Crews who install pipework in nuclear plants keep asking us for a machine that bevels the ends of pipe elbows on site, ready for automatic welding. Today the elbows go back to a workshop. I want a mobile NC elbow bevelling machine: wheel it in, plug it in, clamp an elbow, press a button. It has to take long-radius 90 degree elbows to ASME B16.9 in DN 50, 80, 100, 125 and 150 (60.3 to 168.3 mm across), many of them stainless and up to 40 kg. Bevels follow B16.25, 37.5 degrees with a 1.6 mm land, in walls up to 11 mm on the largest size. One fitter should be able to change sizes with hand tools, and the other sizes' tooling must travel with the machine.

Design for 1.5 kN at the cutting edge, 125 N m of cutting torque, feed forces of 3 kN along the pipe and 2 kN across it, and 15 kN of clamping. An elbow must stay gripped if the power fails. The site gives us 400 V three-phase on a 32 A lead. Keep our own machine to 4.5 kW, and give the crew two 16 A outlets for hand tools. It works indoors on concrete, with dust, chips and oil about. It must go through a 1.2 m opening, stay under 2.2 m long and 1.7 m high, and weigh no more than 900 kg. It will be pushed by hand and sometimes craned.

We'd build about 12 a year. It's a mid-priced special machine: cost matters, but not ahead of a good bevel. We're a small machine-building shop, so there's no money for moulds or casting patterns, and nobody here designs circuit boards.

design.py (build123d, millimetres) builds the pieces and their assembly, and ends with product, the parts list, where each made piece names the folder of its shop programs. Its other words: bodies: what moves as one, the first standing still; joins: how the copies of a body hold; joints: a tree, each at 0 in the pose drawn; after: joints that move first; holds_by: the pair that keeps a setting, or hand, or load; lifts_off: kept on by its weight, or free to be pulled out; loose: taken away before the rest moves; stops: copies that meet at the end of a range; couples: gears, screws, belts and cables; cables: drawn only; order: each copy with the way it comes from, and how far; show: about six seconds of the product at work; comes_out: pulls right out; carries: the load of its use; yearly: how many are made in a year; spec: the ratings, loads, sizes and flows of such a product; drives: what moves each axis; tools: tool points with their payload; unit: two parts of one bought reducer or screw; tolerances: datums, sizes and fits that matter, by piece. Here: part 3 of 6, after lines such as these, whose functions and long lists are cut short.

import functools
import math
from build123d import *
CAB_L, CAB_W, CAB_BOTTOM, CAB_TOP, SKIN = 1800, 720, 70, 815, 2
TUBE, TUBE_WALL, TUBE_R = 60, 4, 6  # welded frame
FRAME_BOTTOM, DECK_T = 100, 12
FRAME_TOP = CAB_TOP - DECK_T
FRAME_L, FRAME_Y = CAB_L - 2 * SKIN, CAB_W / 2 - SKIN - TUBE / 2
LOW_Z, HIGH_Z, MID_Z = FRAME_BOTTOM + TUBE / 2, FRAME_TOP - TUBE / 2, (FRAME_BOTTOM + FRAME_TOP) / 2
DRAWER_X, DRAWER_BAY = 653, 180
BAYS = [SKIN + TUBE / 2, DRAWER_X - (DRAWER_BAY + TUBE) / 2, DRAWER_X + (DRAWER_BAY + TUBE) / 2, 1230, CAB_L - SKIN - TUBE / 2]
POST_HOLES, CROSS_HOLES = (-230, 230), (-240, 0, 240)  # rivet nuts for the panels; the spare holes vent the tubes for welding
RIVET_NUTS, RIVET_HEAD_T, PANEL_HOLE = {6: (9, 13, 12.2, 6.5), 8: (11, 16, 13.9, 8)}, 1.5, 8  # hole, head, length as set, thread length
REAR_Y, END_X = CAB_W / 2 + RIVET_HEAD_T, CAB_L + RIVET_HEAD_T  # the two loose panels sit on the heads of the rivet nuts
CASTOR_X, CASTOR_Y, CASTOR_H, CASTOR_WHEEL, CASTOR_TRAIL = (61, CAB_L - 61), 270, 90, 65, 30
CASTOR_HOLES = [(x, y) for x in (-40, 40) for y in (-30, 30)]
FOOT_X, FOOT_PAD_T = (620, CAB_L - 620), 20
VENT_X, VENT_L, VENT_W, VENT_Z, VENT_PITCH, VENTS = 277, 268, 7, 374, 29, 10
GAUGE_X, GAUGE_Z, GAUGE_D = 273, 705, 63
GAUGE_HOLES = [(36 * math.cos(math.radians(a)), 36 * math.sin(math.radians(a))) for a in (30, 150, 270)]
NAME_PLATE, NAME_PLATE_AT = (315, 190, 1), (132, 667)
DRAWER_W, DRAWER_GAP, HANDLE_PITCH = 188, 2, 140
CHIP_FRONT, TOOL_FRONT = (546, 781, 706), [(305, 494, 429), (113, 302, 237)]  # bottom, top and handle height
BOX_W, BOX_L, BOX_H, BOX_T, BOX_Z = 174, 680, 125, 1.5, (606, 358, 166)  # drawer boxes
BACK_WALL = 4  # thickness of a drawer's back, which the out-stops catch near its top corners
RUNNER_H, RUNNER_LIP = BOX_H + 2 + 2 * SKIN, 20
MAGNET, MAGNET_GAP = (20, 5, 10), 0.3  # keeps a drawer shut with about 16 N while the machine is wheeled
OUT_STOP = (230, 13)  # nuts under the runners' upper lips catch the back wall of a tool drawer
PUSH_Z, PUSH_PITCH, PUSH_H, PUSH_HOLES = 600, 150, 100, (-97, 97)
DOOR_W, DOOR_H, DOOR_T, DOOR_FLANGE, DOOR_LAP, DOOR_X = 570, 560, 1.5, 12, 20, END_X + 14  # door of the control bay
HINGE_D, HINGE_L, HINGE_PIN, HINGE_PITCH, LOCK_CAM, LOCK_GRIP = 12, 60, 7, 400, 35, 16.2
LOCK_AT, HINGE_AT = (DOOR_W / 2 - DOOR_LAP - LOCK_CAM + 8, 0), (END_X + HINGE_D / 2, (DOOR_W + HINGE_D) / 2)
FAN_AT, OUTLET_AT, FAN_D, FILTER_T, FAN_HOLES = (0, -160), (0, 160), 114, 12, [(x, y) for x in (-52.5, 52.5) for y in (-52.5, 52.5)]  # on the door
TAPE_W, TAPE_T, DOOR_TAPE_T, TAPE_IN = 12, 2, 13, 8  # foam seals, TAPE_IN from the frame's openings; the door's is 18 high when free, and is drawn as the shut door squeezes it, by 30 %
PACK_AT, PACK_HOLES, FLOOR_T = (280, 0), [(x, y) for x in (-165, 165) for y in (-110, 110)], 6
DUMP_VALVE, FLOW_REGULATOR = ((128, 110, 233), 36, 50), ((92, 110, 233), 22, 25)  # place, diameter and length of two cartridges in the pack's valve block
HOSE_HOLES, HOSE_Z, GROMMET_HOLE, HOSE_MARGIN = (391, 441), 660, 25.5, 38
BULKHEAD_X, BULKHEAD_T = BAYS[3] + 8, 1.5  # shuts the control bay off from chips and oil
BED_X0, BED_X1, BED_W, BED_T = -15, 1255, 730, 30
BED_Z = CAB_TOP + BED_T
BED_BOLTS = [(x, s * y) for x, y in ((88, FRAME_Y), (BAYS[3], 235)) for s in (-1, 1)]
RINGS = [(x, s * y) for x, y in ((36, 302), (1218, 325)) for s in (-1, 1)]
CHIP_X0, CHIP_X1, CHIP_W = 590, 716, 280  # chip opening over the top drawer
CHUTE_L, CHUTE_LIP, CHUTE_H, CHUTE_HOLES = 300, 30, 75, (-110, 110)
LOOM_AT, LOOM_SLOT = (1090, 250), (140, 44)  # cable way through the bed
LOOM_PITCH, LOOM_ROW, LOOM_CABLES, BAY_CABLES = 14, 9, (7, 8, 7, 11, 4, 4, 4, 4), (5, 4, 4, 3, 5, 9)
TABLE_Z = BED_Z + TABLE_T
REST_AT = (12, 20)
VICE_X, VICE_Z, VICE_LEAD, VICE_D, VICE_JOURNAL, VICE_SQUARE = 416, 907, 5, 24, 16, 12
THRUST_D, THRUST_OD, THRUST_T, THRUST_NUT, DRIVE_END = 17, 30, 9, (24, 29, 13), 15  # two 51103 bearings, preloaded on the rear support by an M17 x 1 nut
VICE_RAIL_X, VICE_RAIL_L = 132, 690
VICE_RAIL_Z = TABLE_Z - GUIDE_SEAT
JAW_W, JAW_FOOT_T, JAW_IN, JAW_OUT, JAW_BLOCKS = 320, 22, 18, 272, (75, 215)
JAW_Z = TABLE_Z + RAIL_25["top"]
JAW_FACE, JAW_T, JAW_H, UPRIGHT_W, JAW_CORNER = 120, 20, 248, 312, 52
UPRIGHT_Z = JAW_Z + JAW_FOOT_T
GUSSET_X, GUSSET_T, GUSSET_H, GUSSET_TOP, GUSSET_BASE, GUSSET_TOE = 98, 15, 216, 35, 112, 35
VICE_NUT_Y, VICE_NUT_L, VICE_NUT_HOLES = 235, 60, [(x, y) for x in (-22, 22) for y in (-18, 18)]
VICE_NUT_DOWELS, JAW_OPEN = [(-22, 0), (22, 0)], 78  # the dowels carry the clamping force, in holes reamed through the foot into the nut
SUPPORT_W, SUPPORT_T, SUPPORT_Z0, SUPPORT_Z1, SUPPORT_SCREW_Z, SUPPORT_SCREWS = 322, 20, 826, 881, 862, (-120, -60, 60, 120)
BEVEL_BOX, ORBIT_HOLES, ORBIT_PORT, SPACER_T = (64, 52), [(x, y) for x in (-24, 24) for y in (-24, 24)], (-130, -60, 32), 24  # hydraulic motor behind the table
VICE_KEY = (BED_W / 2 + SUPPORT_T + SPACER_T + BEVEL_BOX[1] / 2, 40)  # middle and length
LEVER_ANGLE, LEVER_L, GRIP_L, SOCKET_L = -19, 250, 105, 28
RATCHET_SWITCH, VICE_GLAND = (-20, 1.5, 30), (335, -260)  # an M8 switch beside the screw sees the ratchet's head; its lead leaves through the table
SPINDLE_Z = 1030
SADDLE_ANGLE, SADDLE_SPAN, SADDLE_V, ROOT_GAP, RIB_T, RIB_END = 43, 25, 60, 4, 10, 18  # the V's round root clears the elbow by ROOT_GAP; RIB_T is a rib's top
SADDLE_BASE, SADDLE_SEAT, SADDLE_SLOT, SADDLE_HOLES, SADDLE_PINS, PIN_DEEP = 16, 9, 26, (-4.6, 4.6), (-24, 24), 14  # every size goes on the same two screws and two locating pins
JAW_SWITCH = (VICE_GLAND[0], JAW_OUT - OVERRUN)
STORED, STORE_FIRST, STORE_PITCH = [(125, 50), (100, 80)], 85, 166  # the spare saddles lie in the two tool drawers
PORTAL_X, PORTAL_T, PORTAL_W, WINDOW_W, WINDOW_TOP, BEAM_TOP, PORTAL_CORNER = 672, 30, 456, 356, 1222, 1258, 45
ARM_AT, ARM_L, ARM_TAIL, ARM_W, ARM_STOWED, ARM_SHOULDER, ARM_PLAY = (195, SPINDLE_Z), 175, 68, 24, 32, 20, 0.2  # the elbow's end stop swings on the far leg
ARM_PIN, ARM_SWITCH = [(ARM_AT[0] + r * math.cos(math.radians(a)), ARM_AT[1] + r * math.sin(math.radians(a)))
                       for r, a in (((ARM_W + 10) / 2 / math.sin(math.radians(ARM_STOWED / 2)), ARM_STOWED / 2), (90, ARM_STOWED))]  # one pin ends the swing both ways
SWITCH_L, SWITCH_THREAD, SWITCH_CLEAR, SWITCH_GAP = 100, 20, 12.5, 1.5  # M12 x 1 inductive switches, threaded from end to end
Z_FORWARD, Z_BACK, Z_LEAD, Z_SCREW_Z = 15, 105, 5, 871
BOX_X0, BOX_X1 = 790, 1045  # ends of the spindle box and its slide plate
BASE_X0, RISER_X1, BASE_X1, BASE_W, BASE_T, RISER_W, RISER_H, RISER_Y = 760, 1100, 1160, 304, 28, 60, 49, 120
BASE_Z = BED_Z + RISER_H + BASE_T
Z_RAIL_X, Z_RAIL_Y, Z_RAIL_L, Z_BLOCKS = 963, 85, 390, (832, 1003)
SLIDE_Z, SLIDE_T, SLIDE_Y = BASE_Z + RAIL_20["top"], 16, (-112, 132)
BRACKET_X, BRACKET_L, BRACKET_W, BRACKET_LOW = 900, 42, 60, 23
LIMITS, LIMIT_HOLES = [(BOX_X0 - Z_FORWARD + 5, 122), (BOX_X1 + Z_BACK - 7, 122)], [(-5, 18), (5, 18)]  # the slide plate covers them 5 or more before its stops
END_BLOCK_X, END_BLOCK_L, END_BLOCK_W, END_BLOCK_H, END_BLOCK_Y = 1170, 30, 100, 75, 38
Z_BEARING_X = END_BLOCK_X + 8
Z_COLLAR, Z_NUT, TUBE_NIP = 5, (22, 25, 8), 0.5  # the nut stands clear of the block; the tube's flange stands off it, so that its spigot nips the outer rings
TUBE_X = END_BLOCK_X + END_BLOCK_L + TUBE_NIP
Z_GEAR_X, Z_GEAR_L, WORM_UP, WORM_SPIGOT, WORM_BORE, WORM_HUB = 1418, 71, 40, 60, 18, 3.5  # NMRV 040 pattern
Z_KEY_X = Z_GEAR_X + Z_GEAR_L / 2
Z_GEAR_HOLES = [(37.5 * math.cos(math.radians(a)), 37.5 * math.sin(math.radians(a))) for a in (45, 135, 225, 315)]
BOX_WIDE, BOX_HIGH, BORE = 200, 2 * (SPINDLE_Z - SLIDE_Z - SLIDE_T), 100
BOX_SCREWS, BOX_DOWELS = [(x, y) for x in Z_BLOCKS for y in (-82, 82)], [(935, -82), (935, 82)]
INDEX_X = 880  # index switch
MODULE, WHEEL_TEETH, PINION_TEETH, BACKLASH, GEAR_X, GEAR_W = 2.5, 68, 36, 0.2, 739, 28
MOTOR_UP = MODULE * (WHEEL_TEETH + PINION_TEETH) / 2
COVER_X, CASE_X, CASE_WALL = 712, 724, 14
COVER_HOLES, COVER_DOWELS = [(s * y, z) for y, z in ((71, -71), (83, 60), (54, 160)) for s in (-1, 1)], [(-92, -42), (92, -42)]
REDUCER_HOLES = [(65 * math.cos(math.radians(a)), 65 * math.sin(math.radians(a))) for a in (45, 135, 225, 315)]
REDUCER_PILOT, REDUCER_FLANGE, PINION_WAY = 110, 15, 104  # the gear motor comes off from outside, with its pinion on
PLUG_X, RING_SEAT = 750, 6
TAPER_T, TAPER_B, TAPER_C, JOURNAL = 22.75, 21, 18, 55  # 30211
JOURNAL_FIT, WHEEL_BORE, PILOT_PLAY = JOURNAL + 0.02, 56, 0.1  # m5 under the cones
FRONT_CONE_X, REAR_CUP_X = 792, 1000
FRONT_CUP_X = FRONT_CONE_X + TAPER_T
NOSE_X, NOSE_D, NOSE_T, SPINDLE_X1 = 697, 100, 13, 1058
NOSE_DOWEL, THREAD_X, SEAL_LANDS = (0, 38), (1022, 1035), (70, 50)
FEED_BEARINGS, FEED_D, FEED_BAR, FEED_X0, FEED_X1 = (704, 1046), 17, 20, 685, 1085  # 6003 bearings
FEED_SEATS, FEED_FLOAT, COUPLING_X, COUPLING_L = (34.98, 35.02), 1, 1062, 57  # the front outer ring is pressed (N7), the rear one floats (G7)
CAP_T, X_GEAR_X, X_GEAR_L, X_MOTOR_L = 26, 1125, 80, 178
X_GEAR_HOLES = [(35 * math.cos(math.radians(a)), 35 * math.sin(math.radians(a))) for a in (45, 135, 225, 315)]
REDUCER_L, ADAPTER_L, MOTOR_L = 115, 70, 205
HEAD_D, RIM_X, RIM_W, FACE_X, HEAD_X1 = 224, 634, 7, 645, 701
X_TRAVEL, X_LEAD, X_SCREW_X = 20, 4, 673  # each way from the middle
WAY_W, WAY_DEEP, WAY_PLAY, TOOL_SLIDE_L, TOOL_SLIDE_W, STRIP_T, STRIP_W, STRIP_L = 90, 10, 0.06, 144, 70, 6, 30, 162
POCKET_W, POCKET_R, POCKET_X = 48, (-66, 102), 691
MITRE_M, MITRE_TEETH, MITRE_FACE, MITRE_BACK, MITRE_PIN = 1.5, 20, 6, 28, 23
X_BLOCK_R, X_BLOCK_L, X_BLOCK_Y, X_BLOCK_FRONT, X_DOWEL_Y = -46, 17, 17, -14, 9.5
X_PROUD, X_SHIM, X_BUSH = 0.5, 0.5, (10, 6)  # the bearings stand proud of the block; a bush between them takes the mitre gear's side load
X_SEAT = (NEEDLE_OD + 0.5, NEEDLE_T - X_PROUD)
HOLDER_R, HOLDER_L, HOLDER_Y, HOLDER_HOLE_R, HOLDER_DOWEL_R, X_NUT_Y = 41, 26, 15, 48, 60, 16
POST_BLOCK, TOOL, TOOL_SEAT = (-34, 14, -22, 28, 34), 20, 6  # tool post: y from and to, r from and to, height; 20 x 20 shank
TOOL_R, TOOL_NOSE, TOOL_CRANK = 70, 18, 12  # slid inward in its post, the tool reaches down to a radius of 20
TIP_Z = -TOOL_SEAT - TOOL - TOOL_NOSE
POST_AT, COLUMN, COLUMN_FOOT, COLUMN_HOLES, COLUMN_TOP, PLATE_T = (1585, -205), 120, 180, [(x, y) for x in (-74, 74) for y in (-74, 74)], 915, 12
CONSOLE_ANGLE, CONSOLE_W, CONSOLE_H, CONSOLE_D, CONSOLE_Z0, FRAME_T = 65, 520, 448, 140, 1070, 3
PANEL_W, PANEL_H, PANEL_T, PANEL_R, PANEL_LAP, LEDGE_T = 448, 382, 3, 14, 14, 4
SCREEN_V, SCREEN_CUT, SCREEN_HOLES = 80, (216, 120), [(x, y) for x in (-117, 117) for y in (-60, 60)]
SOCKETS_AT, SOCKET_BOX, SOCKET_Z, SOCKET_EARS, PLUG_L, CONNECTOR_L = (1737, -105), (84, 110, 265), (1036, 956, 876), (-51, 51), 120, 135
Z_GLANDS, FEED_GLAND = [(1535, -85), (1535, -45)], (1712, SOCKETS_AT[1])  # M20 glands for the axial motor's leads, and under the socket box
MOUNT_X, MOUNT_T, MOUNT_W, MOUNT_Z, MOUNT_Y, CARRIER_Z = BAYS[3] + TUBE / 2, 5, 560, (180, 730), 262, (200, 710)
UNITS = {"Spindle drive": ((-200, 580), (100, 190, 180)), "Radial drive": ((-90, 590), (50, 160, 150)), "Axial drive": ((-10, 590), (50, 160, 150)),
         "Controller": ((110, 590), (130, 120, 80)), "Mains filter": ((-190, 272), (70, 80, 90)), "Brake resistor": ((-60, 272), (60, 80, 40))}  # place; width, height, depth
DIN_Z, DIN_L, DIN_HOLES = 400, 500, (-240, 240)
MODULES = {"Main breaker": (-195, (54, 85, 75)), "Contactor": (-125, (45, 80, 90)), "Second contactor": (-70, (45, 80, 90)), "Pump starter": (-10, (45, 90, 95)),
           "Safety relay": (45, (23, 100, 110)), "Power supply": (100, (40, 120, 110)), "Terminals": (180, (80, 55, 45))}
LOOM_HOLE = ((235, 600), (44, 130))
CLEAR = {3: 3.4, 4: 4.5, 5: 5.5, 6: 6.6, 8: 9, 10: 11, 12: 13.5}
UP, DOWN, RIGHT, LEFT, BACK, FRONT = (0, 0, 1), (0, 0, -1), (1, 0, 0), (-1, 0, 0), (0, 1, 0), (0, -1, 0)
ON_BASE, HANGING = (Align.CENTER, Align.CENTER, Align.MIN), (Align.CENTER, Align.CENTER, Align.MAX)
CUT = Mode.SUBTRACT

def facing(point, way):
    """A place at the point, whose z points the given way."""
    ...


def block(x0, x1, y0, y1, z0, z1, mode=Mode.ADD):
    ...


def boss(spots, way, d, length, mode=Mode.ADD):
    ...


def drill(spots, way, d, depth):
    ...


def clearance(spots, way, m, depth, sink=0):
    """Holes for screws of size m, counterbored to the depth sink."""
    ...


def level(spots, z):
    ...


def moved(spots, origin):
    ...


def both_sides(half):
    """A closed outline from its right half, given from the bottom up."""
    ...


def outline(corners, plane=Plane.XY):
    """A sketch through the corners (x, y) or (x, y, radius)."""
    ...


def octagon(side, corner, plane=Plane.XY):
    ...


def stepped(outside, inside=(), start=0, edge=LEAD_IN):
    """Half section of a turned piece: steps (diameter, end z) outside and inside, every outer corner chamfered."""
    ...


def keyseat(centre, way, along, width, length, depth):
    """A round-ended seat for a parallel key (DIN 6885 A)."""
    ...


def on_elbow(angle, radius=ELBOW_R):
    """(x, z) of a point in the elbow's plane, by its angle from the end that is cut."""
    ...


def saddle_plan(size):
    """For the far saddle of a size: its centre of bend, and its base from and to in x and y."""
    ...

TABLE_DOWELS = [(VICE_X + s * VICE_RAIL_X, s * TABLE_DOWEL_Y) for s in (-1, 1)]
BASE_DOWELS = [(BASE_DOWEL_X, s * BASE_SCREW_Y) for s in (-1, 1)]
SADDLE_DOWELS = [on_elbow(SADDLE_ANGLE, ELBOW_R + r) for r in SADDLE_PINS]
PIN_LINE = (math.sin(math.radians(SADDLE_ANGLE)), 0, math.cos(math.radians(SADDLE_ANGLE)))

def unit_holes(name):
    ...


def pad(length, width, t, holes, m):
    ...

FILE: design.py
def servo_body(side, corner, length, cap, z0):
    """Flange, plain stator and encoder cover of a servo motor, with its two sockets on the +x side."""
    extrude(octagon(side, corner / 2, Plane.XY.offset(z0)), amount=12)
    extrude(octagon(side - 2, corner, Plane.XY.offset(z0 + 12)), amount=length - cap - 12)
    extrude(octagon(side - 14, corner, Plane.XY.offset(z0 + length - cap)), amount=cap)
    boss([(side / 2 - 8, 0, z0 + length - cap - 22), (side / 2 - 8, 0, z0 + length - cap / 2)], RIGHT, 0.14 * side + 8, 30)


def make_spindle_reducer():
    with BuildPart() as part:
        revolve(stepped([(REDUCER_PILOT - 0.03, 0), (114, 40), (112, 44), (114, REDUCER_L)], start=-4), Axis.Z)
        extrude(octagon(115, 6), amount=REDUCER_FLANGE)
        extrude(octagon(130, 10, Plane.XY.offset(REDUCER_L)), amount=ADAPTER_L)
        drill([(-65, 22, REDUCER_L + 50), (-65, -26, REDUCER_L + 22)], RIGHT, 14, 10)  # way in to the clamp hub
        drill([(0, 0, -4)], UP, 35.1, 60)
        clearance(level(REDUCER_HOLES, 0), UP, 8, REDUCER_FLANGE)
    return part.part


def make_spindle_motor():
    with BuildPart() as part:
        servo_body(130, 22, MOTOR_L, 26, 0)
        for y in (-30, 0, 30):
            block(-70, -62.5, y - 1.5, y + 1.5, 16, MOTOR_L - 32, CUT)
            block(y - 1.5, y + 1.5, 62.5, 70, 16, MOTOR_L - 32, CUT)
    return part.part


def make_spindle_output():
    front = GEAR_X - BOX_X0
    with BuildPart() as part:
        revolve(stepped([(24.99, front + GEAR_W), (35, 55.9)], start=front + 1, edge=0.5), Axis.Z)
        keyseat((12.5, 0, front + GEAR_W / 2 + 0.5), LEFT, UP, 8, 25, 4)
        drill([(0, 0, front + 1)], UP, 8, 20)
    return part.part


def make_radial_reducer():
    with BuildPart() as part:
        extrude(octagon(62, 3), amount=8)
        revolve(stepped([(49.97, 0), (59, X_GEAR_L - 30)], start=-3), Axis.Z)
        extrude(octagon(60, 18, Plane.XY.offset(X_GEAR_L - 30)), amount=30)
        drill([(0, 0, -3)], UP, 14.1, 40)
        clearance(level(X_GEAR_HOLES, 0), UP, 5, 8)
    return part.part


def make_radial_motor():
    with BuildPart() as part:
        servo_body(60, 12, X_MOTOR_L, 30, 0)
        drill(level(X_GEAR_HOLES, 0), UP, 10, X_MOTOR_L)  # the corners are relieved for the flange screws
    return part.part


def make_radial_output():
    with BuildPart() as part:
        revolve(stepped([(14, 36.9)], start=FEED_X1 + 3 - X_GEAR_X, edge=0.5), Axis.Z)
    return part.part


def make_worm_gearbox():
    """Size 40 worm gearbox, its mounting face on z = 0: the hollow output along z, the worm above it along x."""
    middle = Z_GEAR_L / 2
    with BuildPart() as part:
        with BuildSketch(Plane.XY.offset(2)):
            with Locations((0, 11)):
                RectangleRounded(100, 122, 12)
        extrude(amount=Z_GEAR_L - 4)
        revolve(stepped([(WORM_SPIGOT - 0.03, 0), (87, Z_GEAR_L), (WORM_SPIGOT - 0.03, Z_GEAR_L + 2.5)], start=-2.5, edge=0.5), Axis.Z)
        boss([(-50, WORM_UP, middle)], LEFT, 62, 12)
        boss([(-62, WORM_UP, middle)], LEFT, 112, 8)
        for z in (-21, -7, 7, 21):
            block(-36, 36, 68, 73, middle + z - 3, middle + z + 3, CUT)
        drill([(0, 0, -WORM_HUB)], UP, 30.1, Z_GEAR_L + 2 * WORM_HUB)
        drill([(0, 0, middle - 10.03)], UP, 62, 20.06)
        drill(level(Z_GEAR_HOLES, 0), UP, 6, 11)
    return part.part


def make_axial_motor():
    with BuildPart() as part:
        revolve(outline([(0, 0), (54, 0), (54, 100), (56, 100), (56, 128, 16), (0, 128)], Plane.XZ), Axis.Z)
        with PolarLocations(54, 20):
            with Locations((0, 0, 52)):
                Box(8, 6, 80, mode=CUT)
        block(-30, 30, 44, 72, 20, 84)
        boss([(30, 60, z) for z in (38, 66)], RIGHT, 16, 8)
    return part.part


def make_worm_output():
    end = Z_GEAR_L + WORM_HUB
    with BuildPart() as part:
        revolve(stepped([(30, Z_GEAR_L / 2 - 10), (61, Z_GEAR_L / 2 + 10), (30, end)], [(WORM_BORE, end)], start=-WORM_HUB, edge=0.5), Axis.Z)
        block(0, WORM_BORE / 2 + 2.8, -3, 3, -WORM_HUB, end, CUT)
    return part.part


def make_worm_sleeve():
    with BuildPart() as part:
        revolve(stepped([(WORM_BORE, Z_GEAR_L)], [(14, Z_GEAR_L)], edge=0.3), Axis.Z)
        block(0, WORM_BORE, -3, 3, 0, Z_GEAR_L, CUT)
    return part.part


def make_cutting_tool():
    """20 x 20 shank along the radius, its head cranked toward the work; the rake face lies on x = 0."""
    back, tip = -TOOL_SEAT, TIP_Z
    with BuildPart() as part:
        extrude(outline([(-24, back), (TOOL_R + 4, back), (TOOL_R + 4, back - TOOL), (TOOL_R, tip + 2), (TOOL_R - TOOL_CRANK, back - TOOL), (-24, back - TOOL)], Plane.YZ), amount=-TOOL)
        extrude(outline([(TOOL_R, tip), (TOOL_R + 4, tip + 11), (TOOL_R - 2, tip + 20), (TOOL_R - 7, tip + 9)], Plane.YZ), amount=-4, mode=CUT)
    return part.part


def make_carbide_insert():
    tip = TIP_Z
    with BuildPart() as part:
        extrude(outline([(TOOL_R, tip), (TOOL_R + 4, tip + 11), (TOOL_R - 2, tip + 20), (TOOL_R - 7, tip + 9)], Plane.YZ), amount=-4)
    return part.part


def make_barrel_switch(d=12, length=SWITCH_L):
    """Its sensing face is on z = 0."""
    with BuildPart() as part:
        revolve(stepped([(d, length)], edge=0.4), Axis.Z)
    return part.part


def make_limit_switch():
    with BuildPart() as part:
        block(-9, 9, -9, 9, 0, 27)
        block(-9, 9, 9, 24, 0, 10)
        clearance(level(LIMIT_HOLES, 0), UP, 3, 10)
    return part.part


def make_lifting_ring():
    """Swivel lifting point, M16, with its link laid down toward +x."""
    with BuildPart() as part:
        revolve(stepped([(16, 0), (50, 26), (40, 40)], start=-24, edge=2), Axis.Z)
        with BuildSketch(Plane.XY.offset(40)):
            RegularPolygon(11, 6, major_radius=False)
        extrude(amount=8)
        with BuildSketch(Plane.XY.offset(24)):
            with Locations((14, 0)):
                SlotOverall(96, 66)
                SlotOverall(68, 36, mode=CUT)
        link = extrude(amount=15, mode=Mode.PRIVATE)
        add(link.fillet(6, link.edges().filter_by(Plane.XY)))
    return part.part


def make_rest_buffer():
    with BuildPart() as part:
        revolve(outline([(0, -11), (4, -11), (4, 0), (16, 0), (13, 15, 3), (0, 15)], Plane.XZ), Axis.Z)
    return part.part


def make_bow_handle():
    w = HANDLE_PITCH / 2
    with BuildPart() as part:
        with BuildLine() as path:
            FilletPolyline((-w, 0, 6), (-w + 8, 0, 36), (w - 8, 0, 36), (w, 0, 6), radius=22)
        with BuildSketch(Plane(origin=path.line @ 0, x_dir=BACK, z_dir=path.line % 0)):
            Ellipse(11, 8.5)
        sweep(path=path.line)
        with Locations((-w, 0, 0), (w, 0, 0)):
            Cone(15, 12.5, 14, align=ON_BASE)
        drill([(s * w, 0, 0) for s in (-1, 1)], UP, 6, 12)
    return part.part


def make_push_handle():
    w = PUSH_PITCH / 2
    with BuildPart() as part:
        with BuildLine() as path:
            FilletPolyline((-w, 0, 4), (-w, 0, PUSH_H - 9), (w, 0, PUSH_H - 9), (w, 0, 4), radius=60)
        with BuildSketch(Plane.XY.offset(4)):
            with Locations((-w, 0)):
                Circle(9)
        sweep(path=path.line)
        with BuildSketch():
            with Locations((-w - 9, 0), (w + 9, 0)):
                SlotOverall(50, 28)
        extrude(amount=4)
        clearance([(x, 0, 0) for x in PUSH_HOLES], UP, 8, 4)
    return part.part


def make_castor_fork():
    """Top plate on z = 0; the wheel trails toward -x."""
    axle = CASTOR_WHEEL / 2 - CASTOR_H
    with BuildPart() as part:
        with BuildSketch():
            RectangleRounded(100, 85, 8)
        extrude(amount=-4)
        boss([(0, 0, -4)], DOWN, 66, 14)
        for y in (-17, 21):
            extrude(outline([(-22, -17), (22, -17), (12 - CASTOR_TRAIL, axle - 12, 8), (-12 - CASTOR_TRAIL, axle - 12, 8), (-12 - CASTOR_TRAIL, axle + 12)], Plane.XZ.offset(-y)), amount=4)
        boss([(-CASTOR_TRAIL, -21, axle)], BACK, 12, 42)
        clearance(level(CASTOR_HOLES, 0), DOWN, 8, 4)
    return part.part


def make_castor_wheel():
    with BuildPart() as part:
        revolve(stepped([(CASTOR_WHEEL, 16.8)], [(12.1, 16.8)], start=-16.8, edge=2), Axis.Z)
    return part.part


def make_levelling_foot():
    with BuildPart() as part:
        revolve(outline([(0, 0), (40, 0), (40, 7), (16, 20), (8, 20), (8, 112), (0, 112)], Plane.XZ), Axis.Z)
        with BuildSketch(Plane.XY.offset(20)):
            RegularPolygon(12, 6, major_radius=False)
        extrude(amount=12)
    return part.part


def make_gauge_case():
    with BuildPart() as part:
        revolve(outline([(0, -48), (6.5, -48), (6.5, -28), (GAUGE_D / 2, -28), (GAUGE_D / 2, 0), (40, 0), (40, 1.5), (32.5, 1.5), (32.5, 8, 2), (29, 8), (29, 2), (0, 2)], Plane.XZ), Axis.Z)
        clearance(level(GAUGE_HOLES, 0), UP, 3, 1.5)
    return part.part


def make_gauge_dial():
    with BuildPart() as part:
        boss([(0, 0, 2)], UP, 57.9, 2)
        drill([(0, 0, 2)], UP, 2, 2)
        with Locations((0, 0, 4)):
            with PolarLocations(24, 11, start_angle=-45, angular_range=270, endpoint=True):
                Box(5, 1, 0.8, mode=CUT)
    return part.part


def make_gauge_pointer():
    with BuildPart() as part:
        boss([(0, 0, 4)], UP, 7, 2)
        boss([(0, 0, 2)], UP, 2, 2)
        extrude(outline([(-5, -7), (15, 16), (-7, -5)], Plane.XY.offset(5)), amount=1)
    return part.part


def make_power_pack():
    """Tank, pump motor, accumulator, and the valve block with its three ports on top, and its dump valve and flow regulator at the back."""
    with BuildPart() as part:
        pad(360, 260, 5, PACK_HOLES, CLEAR[6])
        block(-145, 145, -125, 125, 5, 190)
        block(-150, 150, -130, 130, 190, 198)
        boss([(-60, -30, 198)], UP, 160, 14)
        boss([(-60, -30, 212)], UP, 140, 200)
        block(-95, -25, 30, 85, 290, 370)
        block(70, 150, 20, 110, 198, 268)
        block(88, 132, -70, 20, 215, 260)
        boss([(95, 85, 268), (130, 85, 268), (110, 40, 268)], UP, 19, 16)
        boss([DUMP_VALVE[0]], BACK, *DUMP_VALVE[1:])
        boss([FLOW_REGULATOR[0]], BACK, *FLOW_REGULATOR[1:])
        boss([(70, -95, 198)], UP, 45, 30)
        boss([(70, 75, 233)], LEFT, 30, 35)
        boss([(20, 75, 198)], UP, 40, 62)
        with Locations((20, 75, 310)):
            Sphere(58)
    return part.part


def make_grommet(hole, bore, sheet):
    with BuildPart() as part:
        revolve(stepped([(hole + 4, 0), (hole, sheet), (hole + 4, sheet + 2)], [(bore, sheet + 2)], start=-2, edge=0), Axis.Z)
    return part.part


def make_cable_gland(m, cable_d):
    """As tightened on its cable; the thread points to -z."""
    with BuildPart() as part:
        with BuildSketch():
            RegularPolygon(m / 2 + 1, 6, major_radius=False)
        extrude(amount=5)
        revolve(outline([(0, -6), (m / 2, -6), (m / 2, 5), (m / 2 + 1, 5), (m / 2 + 1, m + 5, 4), (0, m + 5)], Plane.XZ), Axis.Z)
        drill([(0, 0, -6)], UP, cable_d + 0.2, m + 11)
    return part.part


def make_earth_lug():
    with BuildPart() as part:
        Cylinder(6, 1, align=ON_BASE)
        block(-2.5, 2.5, -12, 0, 0, 1)
        boss([(0, -9, 3.2)], FRONT, 6, 14)
        drill([(0, 0, 0)], UP, 6.4, 1)
    return part.part


def make_earth_stud():  # ISO 13918 PT, M6 x 16
    with BuildPart() as part:
        revolve(stepped([(7.5, 1), (5.3, 2), (6, 16)], edge=0.25), Axis.Z)
    return part.part


def make_flange_nut():  # DIN 6923, M6
    with BuildPart() as part:
        revolve(outline([(0, 0), (7.1, 0), (7.1, 1.1), (4.5, 2.2), (0, 2.2)], Plane.XZ), Axis.Z)
        with BuildSketch():
            RegularPolygon(5, 6, major_radius=False)
        extrude(amount=6)
        drill([(0, 0, 0)], UP, 6, 6)
    return part.part


def make_rivet_nut(m):
    """As set in the wall of a frame tube, whose face is z = 0."""
    hole, head, length, threaded = RIVET_NUTS[m]
    with BuildPart() as part:
        revolve(stepped([(hole, -TUBE_WALL - 1.6), (1.35 * hole, -TUBE_WALL), (hole, 0), (head, RIVET_HEAD_T)], [(m, threaded - length), (m + 1.2, RIVET_HEAD_T)], start=-length, edge=0), Axis.Z)
    return part.part


def make_drawer_magnet():
    with BuildPart() as part:
        Box(*MAGNET, align=(Align.MAX, Align.MIN, Align.CENTER))
    return part.part


def loom_way(k):
    """Where way k of eight lies along a cable bush."""
    return LOOM_PITCH * (3.5 - k)


def make_loom_bush(wall, rows):
    """A split rubber insert for a slot: it grips the cables, and keeps chips out. rows: y, first way, and the cables' diameters."""
    with BuildPart() as part:
        for z, t, lip in [(-wall, wall, 0), (0, 3, 10)] + [(-wall - 3, 3, 6)] * (wall < BED_T):
            with BuildSketch(Plane.XY.offset(z)):
                SlotOverall(LOOM_SLOT[0] + lip, LOOM_SLOT[1] + lip)
            extrude(amount=t)
        for y, first, cables in rows:
            for k, d in enumerate(cables, first):
                drill([(loom_way(k), y, 3)], DOWN, d + 0.2, wall + 6)
    return part.part


def make_edge_guard():
    w, h = LOOM_HOLE[1]
    with BuildPart() as part:
        for z, t, lip in ((-2, 2, 4), (0, MOUNT_T, 0), (MOUNT_T, 2, 4)):
            with BuildSketch(Plane.XY.offset(z)):
                RectangleRounded(w + 2 * lip, h + 2 * lip, 12 + lip)
                RectangleRounded(w - 4, h - 4, 10, mode=CUT)
            extrude(amount=t)
    return part.part


def make_foam_seal(width, height, t):
    """Foam tape, laid round an opening of this size."""
    with BuildPart() as part:
        with BuildSketch():
            Rectangle(width + 2 * TAPE_W, height + 2 * TAPE_W)
            Rectangle(width, height, mode=CUT)
        extrude(amount=t)
    return part.part

def make_hinge_half(upper):
    """A weld-on bullet hinge along z; the lower half has the pin, and is drawn with its brass ring."""
    r, s = HINGE_D / 2, 1 if upper else -1
    with BuildPart() as part:
        revolve(outline([(0, 0.02 * s), (r, 0.02 * s), (r, s * HINGE_L / 2, 4.3), (0, s * HINGE_L / 2)], Plane.XZ), Axis.Z)
        if upper:
            drill([(0, 0, 0)], UP, HINGE_PIN + 0.1, 23)
        else:
            revolve(stepped([(HINGE_PIN, 22)], start=-1), Axis.Z)
    return part.part


def make_lock_barrel():
    with BuildPart() as part:
        Cylinder(9.5, 16, align=HANGING)
        Box(19, 16, 16, align=HANGING, mode=Mode.INTERSECT)
        revolve(stepped([(23, 2.5)]), Axis.Z)
        drill([(0, 0, -16)], UP, 13.1, 19)
    return part.part


def make_lock_plug():
    with BuildPart() as part:
        revolve(stepped([(9, -LOCK_GRIP - 2), (13, 2.5)], start=-LOCK_GRIP - 5.5, edge=0), Axis.Z)
        with BuildSketch(Plane.XY.offset(-LOCK_GRIP - 2)):
            with Locations((LOCK_CAM / 2 - 4, 0)):
                RectangleRounded(LOCK_CAM + 8, 16, 3)
        extrude(amount=2)
        ramps = [outline([(s * 2, -LOCK_GRIP), (s * 8, -LOCK_GRIP), (s * 8, -LOCK_GRIP - 1.5)], Plane.YZ.offset(12)) for s in (-1, 1)]  # they draw the door in
        extrude(ramps[0] + ramps[1], amount=LOCK_CAM, dir=RIGHT, mode=CUT)
        block(-1.15, 1.15, -3.9, 3.9, -14, 2.5, CUT)
    return part.part


def make_air_filter():
    """A louvre that snaps shut over its mat; the mat is not drawn"""
    with BuildPart() as part:
        with BuildSketch():
            RectangleRounded(126, 126, 6)
            with GridLocations(0, 10, 1, 9):
                SlotOverall(88, VENT_W, mode=CUT)
        extrude(amount=FILTER_T)
        clearance(level(FAN_HOLES, 0), UP, 4, FILTER_T)
    return part.part


def make_fan():
    with BuildPart() as part:
        with BuildSketch():
            RectangleRounded(120, 120, 7)
            Circle(57, mode=CUT)
        extrude(amount=25)
        boss([(0, 0, 2)], UP, 44, 23)
        with Locations((0, 0, 23)):
            with PolarLocations(39, 4, start_angle=45):
                Box(40, 5, 4)
        with Locations((0, 0, 11)):
            with PolarLocations(37, 7):
                Box(34, 22, 1.5, rotation=(35, 0, 0))
        drill(level(FAN_HOLES, 0), UP, 4, 12)
    return part.part


def make_unit(name):
    """A drive or other unit on its back plate, with two raised covers on its face, above and below a groove across the middle."""
    w, h, depth = UNITS[name][1]
    with BuildPart() as part:
        block(-w / 2, w / 2, -h / 2 - 14, h / 2 + 14, 0, 3)
        block(-w / 2, w / 2, -h / 2, h / 2, 3, depth - 8)
        for s in (-1, 1):
            block(6 - w / 2, w / 2 - 6, s * 8, s * (h / 2 - 6), depth - 8, depth)
        clearance(level(unit_holes(name), 0), UP, 5, 3)
    return part.part


def din_section(play):
    return outline(both_sides([(13.5 + play, -play), (13.5 + play, 6.5 - play), (17.5 + play, 6.5 - play), (17.5 + play, 7.5 + play)]), Plane.YZ)


def make_din_rail():  # EN 60715, 35 x 7.5
    with BuildPart() as part:
        extrude(din_section(0), amount=DIN_L / 2, both=True)
        block(-DIN_L / 2, DIN_L / 2, -12.5, 12.5, 1, 8, CUT)
        clearance([(y, 0, 0) for y in DIN_HOLES], UP, 5, 1)
    return part.part


def make_module(name):
    w, h, depth = MODULES[name][1]
    with BuildPart() as part:
        block(-w / 2, w / 2, -h / 2, h / 2, 3, depth - 15)
        block(-w / 2, w / 2, -h / 4, h / 4, depth - 15, depth)
        extrude(outline(both_sides([(18.2, 3), (17, 6), (17, 6.5), (17.5, 6.5), (17.5, 7.5)]), Plane.YZ), amount=w, both=True, mode=CUT)  # two catches take the rail's lips
        for s in (-1, 1):
            block(-w, w, s * 19.5, s * 21, 3, 24, CUT)
            block(-w, w, s * 16, s * 17.5, 7.5, 24, CUT)
    return part.part


def make_socket_box():
    """Three IEC 60309 ways on 75 mm flanges: the appliance inlet on top, two outlets below it. Their lids are not drawn"""
    w, deep, height = SOCKET_BOX
    with BuildPart() as part:
        with BuildSketch():
            RectangleRounded(w, deep, 4)
        extrude(amount=height)
        block(SOCKET_EARS[0] - 8, SOCKET_EARS[1] + 8, -15, 15, 0, 5)
        with BuildSketch(Plane.XZ.offset(deep / 2)):
            with Locations(*[(0, z - CAB_TOP) for z in SOCKET_Z]):
                RectangleRounded(75, 75, 6)
        extrude(amount=4)
        boss([(0, -deep / 2, z - CAB_TOP) for z in SOCKET_Z], FRONT, 58, 10)
        boss([(0, deep / 2, 200)], BACK, 46, 8)  # isolator
        block(-5, 5, deep / 2 + 8, deep / 2 + 24, 178, 222)
        block(-36, 36, deep / 2, deep / 2 + 6, 40, 150)  # window over the two RCBOs
        clearance([(x, 0, 0) for x in SOCKET_EARS], UP, 6, 5)
    return part.part


def make_cee_connector():
    """The female 32 A connector on the shop's lead; it fits neither outlet."""
    with BuildPart() as part:
        revolve(outline([(0, 0), (33, 0), (33, 40), (28, 46), (25, 98), (16, 114), (15, CONNECTOR_L), (0, CONNECTOR_L)], Plane.XZ), Axis.Z)
    return part.part


def make_cee_plug():
    with BuildPart() as part:
        revolve(outline([(0, 0), (27, 0), (27, 28), (30, 28), (30, 40), (25, 42), (22, 85), (14, 100), (13, PLUG_L), (0, PLUG_L)], Plane.XZ), Axis.Z)
    return part.part


def make_contact_block():
    """Ring nut and contact block of a 22 mm device; the panel's face is z = 0."""
    with BuildPart() as part:
        revolve(stepped([(29, -PANEL_T)], [(22, -PANEL_T)], start=-PANEL_T - 11, edge=0), Axis.Z)
        block(-15, 15, -16, 16, -52, -PANEL_T - 11)
    return part.part


def bezel():
    revolve(stepped([(22, 0), (29, 4)], start=-PANEL_T - 10, edge=0.5), Axis.Z)


def make_push_button():
    with BuildPart() as part:
        bezel()
        revolve(outline([(0, 4), (13, 4), (13, 13, 3), (0, 13)], Plane.XZ), Axis.Z)
    return part.part


def make_lamp():
    with BuildPart() as part:
        bezel()
        revolve(outline([(0, 4), (14, 4), (14, 19, 8), (0, 19)], Plane.XZ), Axis.Z)
    return part.part


def make_selector():
    with BuildPart() as part:
        bezel()
        boss([(0, 0, 4)], UP, 26, 8)
        extrude(outline(both_sides([(4, -13, 2), (3, 13, 2)]), Plane.XY.offset(12)), amount=14)
    return part.part


def make_key_switch():
    with BuildPart() as part:
        bezel()
        boss([(0, 0, 4)], UP, 24, 11)
        extrude(outline(both_sides([(4, 15), (4, 20), (11, 24, 2), (11, 42, 6)]), Plane.YZ), amount=1.2, both=True)
    return part.part


def make_stop_button():
    with BuildPart() as part:
        bezel()
        revolve(outline([(0, 4), (11, 4), (11, 17), (20, 19), (20, 31, 7), (0, 33)], Plane.XZ), Axis.Z)
    return part.part


def make_touch_panel():
    w, h = SCREEN_CUT
    with BuildPart() as part:
        with BuildSketch():
            RectangleRounded(252, 146, 6)
        extrude(amount=9)
        chamfer(part.faces().sort_by(Axis.Z)[-1].edges(), 2)
        block(2 - w / 2, w / 2 - 2, 2 - h / 2, h / 2 - 2, -42, 0)
        block(-109, 109, -45, 50, 6, 9, CUT)
        drill(level(SCREEN_HOLES, 0), UP, 4, 6)
    return part.part


def make_touch_screen():
    with BuildPart() as part:
        block(-109, 109, -45, 50, 6, 8)
    return part.part


# ================================================================ Where everything stands
def at(origin, x_dir=RIGHT, z_dir=UP):
    return Location(Plane(origin=origin, x_dir=x_dir, z_dir=z_dir))


def along_x(x, y=0, z=SPINDLE_Z):
    return at((x, y, z), BACK, RIGHT)


def upright(x, y, z):
    return at((x, y, z), RIGHT, FRONT)


def heads(spots, way, place=Location()):
    """Screws whose heads bear at the spots and look the given way, in the coordinates of a place."""
    return [place * facing(s, way) for s in spots]


SIDES = (-1, 1)
SKIN_Y = CAB_W / 2 - SKIN
JAWS = [Pos(VICE_X, 0, 0) * Rot(0, 0, 180), Pos(VICE_X, 0, 0)]  # near, far; +y is outward
VICE_BLOCKS = [jaw * Pos(s * VICE_RAIL_X, y, VICE_RAIL_Z) * Rot(0, 0, 90) for jaw in JAWS for s in SIDES for y in JAW_BLOCKS]
SLIDE_BLOCKS = [Pos(x, s * Z_RAIL_Y, BASE_Z) for s in SIDES for x in Z_BLOCKS]
SUPPORTS = [upright(VICE_X, -BED_W / 2, VICE_Z), at((VICE_X, BED_W / 2, VICE_Z), LEFT, BACK)]
VICE_AXIS = at((VICE_X, 0, VICE_Z), UP, BACK)
ORBIT_AT = SUPPORTS[1] * Pos(0, 0, SUPPORT_T + SPACER_T)
THRUSTS = [SUPPORTS[1] * facing((0, 0, THRUST_T), DOWN), SUPPORTS[1] * Pos(0, 0, SUPPORT_T)]
RATCHET = upright(VICE_X, -BED_W / 2 - SUPPORT_T - 2, VICE_Z)
LEVER = RATCHET * Rot(0, 0, LEVER_ANGLE)
_c, _s = math.cos(math.radians(SADDLE_ANGLE)), math.sin(math.radians(SADDLE_ANGLE))
SADDLES = [at((on_elbow(SADDLE_ANGLE)[0], s * JAW_FACE, on_elbow(SADDLE_ANGLE)[1]), (s * _c, 0, -s * _s), (0, -s, 0)) for s in SIDES]
SPARE_SADDLES = {f"{side} saddle DN{size}": (size, hand, drawer, 2 * k + j) for drawer, sizes in enumerate(STORED, 2) for j, size in enumerate(sizes) for k, (side, hand) in enumerate((("Near", -1), ("Far", 1)))}
ARM_PIVOT = facing((PORTAL_X, *ARM_AT), LEFT)
Z_AXIS = along_x(Z_BEARING_X, 0, Z_SCREW_Z) * Rot(0, 0, 90)
Z_GEARBOX = along_x(Z_GEAR_X, 0, Z_SCREW_Z)
Z_MOTOR = upright(Z_GEAR_X + Z_GEAR_L / 2, -70, Z_SCREW_Z + WORM_UP)
MOTOR_Z = SPINDLE_Z + MOTOR_UP
PINION_AXIS = along_x(BOX_X0, 0, MOTOR_Z) * Rot(0, 0, 90 + 180 / PINION_TEETH)
HEAD = along_x(FACE_X)
FEED_AXIS = at((X_SCREW_X, 0, SPINDLE_Z), DOWN, RIGHT)
RADIAL = at((X_SCREW_X, 0, SPINDLE_Z), FRONT, UP)
RADIAL_AXIS = Pos(X_SCREW_X, 0, SPINDLE_Z) * Rot(0, 0, 180 / MITRE_TEETH)
MITRES = [FEED_AXIS, RADIAL_AXIS * Rot(180, 0, 0)]
TOOL_POST = HEAD * Pos(0, 0, 0.5 - STRIP_T)
DRAWER_FRONTS = [upright(DRAWER_X, -SKIN_Y, z) for z in (CHIP_FRONT[2], TOOL_FRONT[0][2], TOOL_FRONT[1][2])]
PUSH_HANDLES = [at((END_X, s * FRAME_Y, PUSH_Z), UP, RIGHT) for s in SIDES]
CASTORS = [Pos(x, s * CASTOR_Y, CASTOR_H) for x in CASTOR_X for s in SIDES]
GAUGE = upright(GAUGE_X, -CAB_W / 2, GAUGE_Z)
CONSOLE = Pos(*POST_AT, CONSOLE_Z0 + CONSOLE_H / 2) * Rot(0, 0, -CONSOLE_ANGLE) * Rot(90, 0, 0)
PANEL = CONSOLE * Pos(0, 0, CONSOLE_D / 2)
NECK = Pos(*POST_AT, 0) * Rot(0, 0, -CONSOLE_ANGLE)
MOUNT = along_x(MOUNT_X + MOUNT_T, 0, 0)
DOOR = at((DOOR_X, 0, MID_Z), FRONT, LEFT)
LOCK = DOOR * Pos(*LOCK_AT, 0) * Rot(180, 0, 0)
HINGES = [Pos(*HINGE_AT, MID_Z + s * HINGE_PITCH / 2) for s in SIDES]
EARTHS = {"Cross rail-8": along_x(MOUNT_X, -120, HIGH_Z), "Mounting plate-1": MOUNT * Pos(200, 290, 0), "Rear panel-1": upright(1650, REAR_Y - SKIN, 420),
          "End panel-1": at((END_X - SKIN, 281, 330), FRONT, LEFT), "Bed-1": at((1100, 120, CAB_TOP), BACK, DOWN), "Console case-1": CONSOLE * Pos(-120, -130, SKIN - CONSOLE_D / 2),
          "Door-1": DOOR * Pos(-220, -60, DOOR_T)}
REAR_SCREWS, END_SCREWS = [(x, MID_Z + z) for x in BAYS for z in POST_HOLES], [(y, z) for y in CROSS_HOLES for z in (LOW_Z, HIGH_Z)]
PACK = Pos(*PACK_AT, FRAME_BOTTOM + TUBE + FLOOR_T)
DEVICE_NAMES = {"button": "Push button", "selector": "Selector", "stop": "Stop button", "key": "Key switch", "white": "Power lamp", "red": "Fault lamp", "blue": "Ready lamp"}
RUNNERS = [at((DRAWER_X + s * DRAWER_BAY / 2, 0, z + RUNNER_H / 2 - SKIN), (0, -s, 0), (-s, 0, 0)) for s in SIDES for z in BOX_Z]
STOP_SPOTS = [(DRAWER_X + s * (DRAWER_BAY / 2 - OUT_STOP[1]), -OUT_STOP[0], z + RUNNER_H - SKIN) for z in BOX_Z[1:] for s in SIDES]


def stored(size, hand, drawer, slot):
    """Where a spare saddle lies in its drawer."""
    x0, x1, y0, y1 = saddle_plan(size)[1]
    return Pos(DRAWER_X, STORE_FIRST + slot * STORE_PITCH - SKIN_Y, BOX_Z[drawer - 1] + BOX_T) * Rot(0, 0, 90) * Pos(-hand * (x0 + x1) / 2, -(y0 + y1) / 2, 0)


PLACES = {
    "Top rail": [along_x(CAB_L / 2, s * FRAME_Y, HIGH_Z) for s in SIDES],
    "Bottom rail": [along_x(CAB_L / 2, s * FRAME_Y, LOW_Z) for s in SIDES],
    "Frame post": [Pos(x, s * FRAME_Y, MID_Z) for s in SIDES for x in BAYS[:4]],
    "End post": [Pos(BAYS[4], s * FRAME_Y, MID_Z) for s in SIDES],
    "Cross rail": [upright(x, 0, LOW_Z) for x in BAYS[:2] + BAYS[3:]] + [upright(x, 0, HIGH_Z) for x in BAYS],
    "Castor pad": CASTORS,
    "Foot pad": [Pos(x, s * FRAME_Y, FRAME_BOTTOM - FOOT_PAD_T) for s in SIDES for x in FOOT_X],
    "Bed pad": [Pos(x, s * FRAME_Y, FRAME_TOP) for s in SIDES for x in (BED_BOLTS[0][0], BAYS[1])],
    "Plate carrier": [along_x(MOUNT_X - 10, 0, z) for z in CARRIER_Z],
    "Pump floor": [Pos((BAYS[0] + BAYS[1]) / 2, 0, FRAME_BOTTOM + TUBE)],
    "Cable floor": [Pos((BAYS[3] + BAYS[4]) / 2, 0, FRAME_BOTTOM + TUBE)],
    "Deck": [Pos(0, 0, FRAME_TOP)],
    "Bulkhead": [along_x(BULKHEAD_X, 0, 0)], "Bulkhead bush": [at((BULKHEAD_X + BULKHEAD_T, *LOOM_HOLE[0]), UP, RIGHT)],
    "Front skin": [upright(0, -SKIN_Y, 0)],
    "Left skin": [along_x(0, 0, 0)],
    "Name plate": [along_x(-NAME_PLATE[2], *NAME_PLATE_AT)],
    "Rear panel": [upright(0, REAR_Y, 0)], "Hose plate": [upright(0, CAB_W / 2, 0)],
    "End panel": [along_x(END_X - SKIN, 0, 0)],
    "Rear seal tape": [upright((BAYS[3] + BAYS[4]) / 2, REAR_Y - SKIN, MID_Z)], "End seal tape": [at((END_X - SKIN, 0, MID_Z), FRONT, LEFT)],
    "Door": [DOOR], "Door seal": [DOOR * Pos(0, 0, DOOR_T)], "Lower hinge half": HINGES, "Upper hinge half": HINGES,
    "Lock barrel": [LOCK], "Lock plug": [LOCK], "Lock nut": [DOOR * Pos(*LOCK_AT, DOOR_T)],
    "Air filter": [DOOR * Pos(*p, -FILTER_T) for p in (FAN_AT, OUTLET_AT)], "Filter nut": [DOOR * Pos(*p, DOOR_T) for p in moved(FAN_HOLES, OUTLET_AT)],
    "Panel rivet nut": heads([(x, SKIN_Y, z) for x, z in REAR_SCREWS], BACK) + heads([(CAB_L - SKIN, *p) for p in END_SCREWS], RIGHT),
    "Handle rivet nut": heads([(CAB_L - SKIN, s * FRAME_Y, PUSH_Z + z) for s in SIDES for z in PUSH_HOLES], RIGHT),
    "Drawer runner": RUNNERS, "Stop nut": [Pos(x, y, z - SKIN) * Rot(180, 0, 0) for x, y, z in STOP_SPOTS],
    "Drawer box": [Pos(DRAWER_X, (BOX_L - BACK_WALL) / 2 - SKIN_Y, z) for z in BOX_Z], "Drawer back": [upright(DRAWER_X, BOX_L - SKIN_Y, z) for z in BOX_Z],
    "Drawer magnet": [Pos(DRAWER_X + DRAWER_BAY / 2 - SKIN, BOX_L - SKIN_Y + MAGNET_GAP, z + BOX_H / 2) for z in BOX_Z],
    "Chip drawer front": DRAWER_FRONTS[:1],
    "Tool drawer front": DRAWER_FRONTS[1:],
    "Bow handle": [p * Pos(0, 0, SKIN) for p in DRAWER_FRONTS],
    "Push handle": PUSH_HANDLES,
    "Castor fork": CASTORS,
    "Castor wheel": [p * upright(-CASTOR_TRAIL, 0, CASTOR_WHEEL / 2 - CASTOR_H) for p in CASTORS],
    "Levelling foot": [Pos(x, s * FRAME_Y, 0) for s in SIDES for x in FOOT_X],
    "Foot nut": [Pos(x, s * FRAME_Y, FRAME_BOTTOM - FOOT_PAD_T - 14.8) for s in SIDES for x in FOOT_X],
    "Gauge case": [GAUGE], "Gauge dial": [GAUGE], "Gauge pointer": [GAUGE], "Gauge nut": heads(level(GAUGE_HOLES, -SKIN), DOWN, GAUGE),
    "Power pack": [PACK],
    "Hose grommet": [upright(x, CAB_W / 2, HOSE_Z) for x in HOSE_HOLES],
    "Deck gland": [Pos(*p, CAB_TOP) for p in Z_GLANDS], "Feed gland": [facing((*FEED_GLAND, FRAME_TOP), DOWN)], "Vice gland": [Pos(*VICE_GLAND, TABLE_Z)],
    **{name: [p * Pos(0, 0, z) for p in EARTHS.values()] for name, z in (("Earth stud", 0), ("Earth lug", 1), ("Earth nut", 2))},
    "Loom bush": [Pos(*LOOM_AT, BED_Z)], "Edge guard": [MOUNT * Pos(*LOOM_HOLE[0], -MOUNT_T)],
    "Fan": [DOOR * Pos(*FAN_AT, DOOR_T)],
    "Mounting plate": [along_x(MOUNT_X, 0, 0)],
    "DIN rail": [MOUNT * Pos(0, DIN_Z, 0)],
    **{name: [MOUNT * Pos(*spot, 0)] for name, (spot, _) in UNITS.items()},
    **{name: [MOUNT * Pos(y, DIN_Z, 0)] for name, (y, _) in MODULES.items()},
    "Bed": [Pos(0, 0, CAB_TOP)],
    "Chute side": [at((CHIP_X0 - CHUTE_LIP / 2, 0, CAB_TOP), RIGHT, DOWN), at((CHIP_X1 + CHUTE_LIP / 2, 0, CAB_TOP), LEFT, DOWN)],
    "Lifting ring": [Pos(*p, BED_Z) * Rot(0, 0, 0 if p[0] < VICE_X else 90 * (1 if p[1] < 0 else -1)) for p in RINGS],
    "Vice plate": [Pos(0, 0, BED_Z)],
    "Table dowel": [Pos(*p, BED_Z - 16) for p in TABLE_DOWELS],
    "Rest buffer": [Pos(*REST_AT, TABLE_Z)],
    "Vice rail": [Pos(VICE_X + s * VICE_RAIL_X, 0, VICE_RAIL_Z) * Rot(0, 0, 90) for s in SIDES],
    "Vice block": VICE_BLOCKS,
    "Vice block caps": VICE_BLOCKS,
    "Vice screw": [VICE_AXIS],
    "Right-hand nut": [JAWS[0] * Pos(0, VICE_NUT_Y, VICE_Z)],
    "Left-hand nut": [JAWS[1] * Pos(0, VICE_NUT_Y, VICE_Z)],
    "Vice nut dowel": [jaw * Pos(*p, JAW_Z - 12) for jaw in JAWS for p in moved(VICE_NUT_DOWELS, (0, VICE_NUT_Y))],
    "Front support": SUPPORTS[:1], "Rear support": SUPPORTS[1:], "Support bush": SUPPORTS[:1], "Rear bush": [SUPPORTS[1] * Pos(0, 0, THRUST_T + 0.5)],
    "Thrust housing washer": THRUSTS, "Thrust shaft washer": THRUSTS, "Vice lock nut": [THRUSTS[1] * Pos(0, 0, THRUST_T)], "Motor spacer": THRUSTS[1:],
    "Vice key": [VICE_AXIS * at((DRIVE_END / 2 - 3, 0, VICE_KEY[0]), UP, RIGHT)],
    "Vice motor": [ORBIT_AT],
    "Vice motor output": [VICE_AXIS * Pos(0, 0, BED_W / 2 + SUPPORT_T + SPACER_T)],
    "Ratchet switch": [SUPPORTS[0] * facing((RATCHET_SWITCH[0], 0, SUPPORT_T + RATCHET_SWITCH[1]), DOWN)], "Ratchet switch nut": [SUPPORTS[0] * at((RATCHET_SWITCH[0], 0, 0), BACK, DOWN)],
    "Jaw switch": [facing((*JAW_SWITCH, JAW_Z - SWITCH_GAP), DOWN)], "Arm switch": [along_x(PORTAL_X + SWITCH_GAP, *ARM_SWITCH)],
    "Switch nut": [Pos(*JAW_SWITCH, TABLE_Z), along_x(PORTAL_X + PORTAL_T, *ARM_SWITCH), facing((INDEX_X, BOX_WIDE / 2, SPINDLE_Z), BACK)],
    "Ratchet socket": [RATCHET], "Ratchet knob": [RATCHET * Pos(0, 0, SOCKET_L)], "Ratchet lever": [LEVER],
    "Ratchet grip": [LEVER * facing((LEVER_L - GRIP_L, 0, 11), RIGHT)],
    "Jaw foot": [jaw * Pos(0, 0, JAW_Z) for jaw in JAWS],
    "Jaw upright": [upright(VICE_X, -JAW_FACE, UPRIGHT_Z)], "Far jaw upright": [upright(VICE_X, JAW_FACE + JAW_T, UPRIGHT_Z)],
    "Jaw gusset": [jaw * along_x(s * GUSSET_X - GUSSET_T / 2, JAW_FACE + JAW_T, UPRIGHT_Z) for jaw in JAWS for s in SIDES],
    "Saddle": SADDLES,
    **{name: [at((x, s * (JAW_FACE + PIN_DEEP), z), PIN_LINE, (0, -s, 0)) for s in SIDES] for name, (x, z) in zip(("Saddle dowel", "Saddle diamond pin"), SADDLE_DOWELS)},
    **{name: [stored(*spare)] for name, spare in SPARE_SADDLES.items()},
    "Portal": [along_x(PORTAL_X, 0, BED_Z)],
    "Stop arm": [Pos(PORTAL_X, *ARM_AT) * Rot(ARM_STOWED, 0, 0) * at((0, 0, 0), BACK, LEFT)], "Arm screw": [ARM_PIVOT], "Arm pin": [facing((PORTAL_X + 20, *ARM_PIN), LEFT)],
    "Riser": [Pos(BASE_X0 + RISER_X1, -RISER_Y, BED_Z) * Rot(0, 0, 180), Pos(0, RISER_Y, BED_Z)],
    "Rail plate": [Pos(0, 0, BED_Z + RISER_H)],
    "Base dowel": [Pos(*p, BED_Z - 16) for p in BASE_DOWELS],
    "Slide rail": [Pos(Z_RAIL_X, s * Z_RAIL_Y, BASE_Z) for s in SIDES],
    "Slide block": SLIDE_BLOCKS,
    "Slide block caps": SLIDE_BLOCKS,
    "Limit switch": [Pos(*p, BASE_Z) for p in LIMITS],
    "Slide plate": [Pos(0, 0, SLIDE_Z)],
    "Nut bracket": [along_x(BRACKET_X, 0, Z_SCREW_Z)],
    "Axial screw": [Z_AXIS],
    "Axial nut": [along_x(BRACKET_X + BRACKET_L, 0, Z_SCREW_Z)],
    "End block": [along_x(END_BLOCK_X, 0, Z_SCREW_Z)],
    "Axial bearing inner": [Z_AXIS, Z_AXIS * Pos(0, 0, 9)], "Axial bearing outer": [Z_AXIS, Z_AXIS * Pos(0, 0, 9)],
    "Axial collar": [Z_AXIS * Pos(0, 0, 18)], "Axial lock nut": [Z_AXIS * Pos(0, 0, 18 + Z_COLLAR)],
    "Torque tube": [along_x(TUBE_X, 0, Z_SCREW_Z)],
    "Axial key": [Z_AXIS * at((4, 0, Z_KEY_X - Z_BEARING_X), UP, RIGHT)],
    "Worm gearbox": [Z_GEARBOX], "Axial motor": [Z_MOTOR], "Worm output": [Z_GEARBOX * Rot(0, 0, 90)], "Worm sleeve": [Z_GEARBOX * Rot(0, 0, 90)],
    "Spindle box": [along_x(BOX_X0)],
    "Box dowel": [Pos(*p, SLIDE_Z + 1) for p in BOX_DOWELS],
    "Cup spacer": [along_x(FRONT_CUP_X)],
    "Bearing cup": [facing((FRONT_CUP_X, 0, SPINDLE_Z), LEFT), along_x(REAR_CUP_X)],
    "Bearing cone": [facing((FRONT_CUP_X, 0, SPINDLE_Z), LEFT), along_x(REAR_CUP_X)],
    "Cup ring": [along_x(BOX_X0 - RING_SEAT)], "Gear case": [along_x(CASE_X)], "Gear cover": [along_x(COVER_X)],
    "Cover dowel": [along_x(CASE_X) * Pos(*p, -10) for p in COVER_DOWELS],
    "Front seal": [along_x(CASE_X - 10)], "Rear seal": [facing((BOX_X1 + 8, 0, SPINDLE_Z), LEFT)],
    "Spindle": [along_x(NOSE_X)],
    "Wheel key": [at((GEAR_X + GEAR_W - 12.5, 0, SPINDLE_Z + WHEEL_BORE / 2 - 6))],
    "Spindle wheel": [along_x(GEAR_X) * Rot(0, 0, 90)],
    "Wheel spacer": [along_x(GEAR_X + GEAR_W)],
    "Spindle nut": [along_x(REAR_CUP_X + TAPER_T)],
    "Index switch": [facing((INDEX_X, 53 / 2 + SWITCH_GAP, SPINDLE_Z), BACK)],
    "Spindle reducer": [along_x(BOX_X0, 0, MOTOR_Z)],
    "Spindle motor": [along_x(BOX_X0 + REDUCER_L + ADAPTER_L, 0, MOTOR_Z)],
    "Reducer shaft": [PINION_AXIS],
    "Pinion key": [PINION_AXIS * at((8.5, 0, GEAR_X - BOX_X0 + GEAR_W / 2 + 0.5), UP, RIGHT)],
    "Pinion": [PINION_AXIS * Pos(0, 0, GEAR_X - BOX_X0)],
    "Pinion washer": [PINION_AXIS * Pos(0, 0, GEAR_X - BOX_X0 - 3)],
    "Rear cap": [along_x(BOX_X1)], "Coupling housing": [along_x(BOX_X1 + CAP_T)],
    "Feed shaft": [FEED_AXIS * Pos(0, 0, FEED_X0 - X_SCREW_X)],
    "Feed bearing inner": [along_x(x) for x in FEED_BEARINGS], "Feed bearing outer": [along_x(x) for x in FEED_BEARINGS],
    "Feed circlip": [along_x(FEED_BEARINGS[0] - 1), along_x(FEED_BEARINGS[1] + 10)],
    "Feed coupling": [along_x(COUPLING_X)],
    "Radial reducer": [along_x(X_GEAR_X)], "Radial reducer shaft": [along_x(X_GEAR_X)], "Radial motor": [along_x(X_GEAR_X + X_GEAR_L)],
    "Head": [HEAD],
    "Nose dowel": [along_x(POCKET_X, NOSE_DOWEL[0], SPINDLE_Z + NOSE_DOWEL[1])],
    "Mitre gear": MITRES, "Mitre pin": [p * facing((0, 0, MITRE_PIN), BACK) for p in MITRES],
    "Radial screw": [RADIAL_AXIS],
    "Radial nut": [RADIAL * Pos(0, 0, HOLDER_R + HOLDER_L)],
    "Nut holder": [RADIAL * Pos(0, 0, HOLDER_R)],
    "Screw block": [RADIAL * Pos(0, 0, X_BLOCK_R)],
    **{f"Radial bearing {ring}": [RADIAL * facing((0, 0, X_BLOCK_R + k), way) for k, way in ((X_SEAT[1], DOWN), (X_BLOCK_L - X_SEAT[1], UP))] for ring in ("inner", "outer")},
    "Radial bush": [RADIAL * Pos(0, 0, X_BLOCK_R + (X_BLOCK_L - X_BUSH[1]) / 2)],
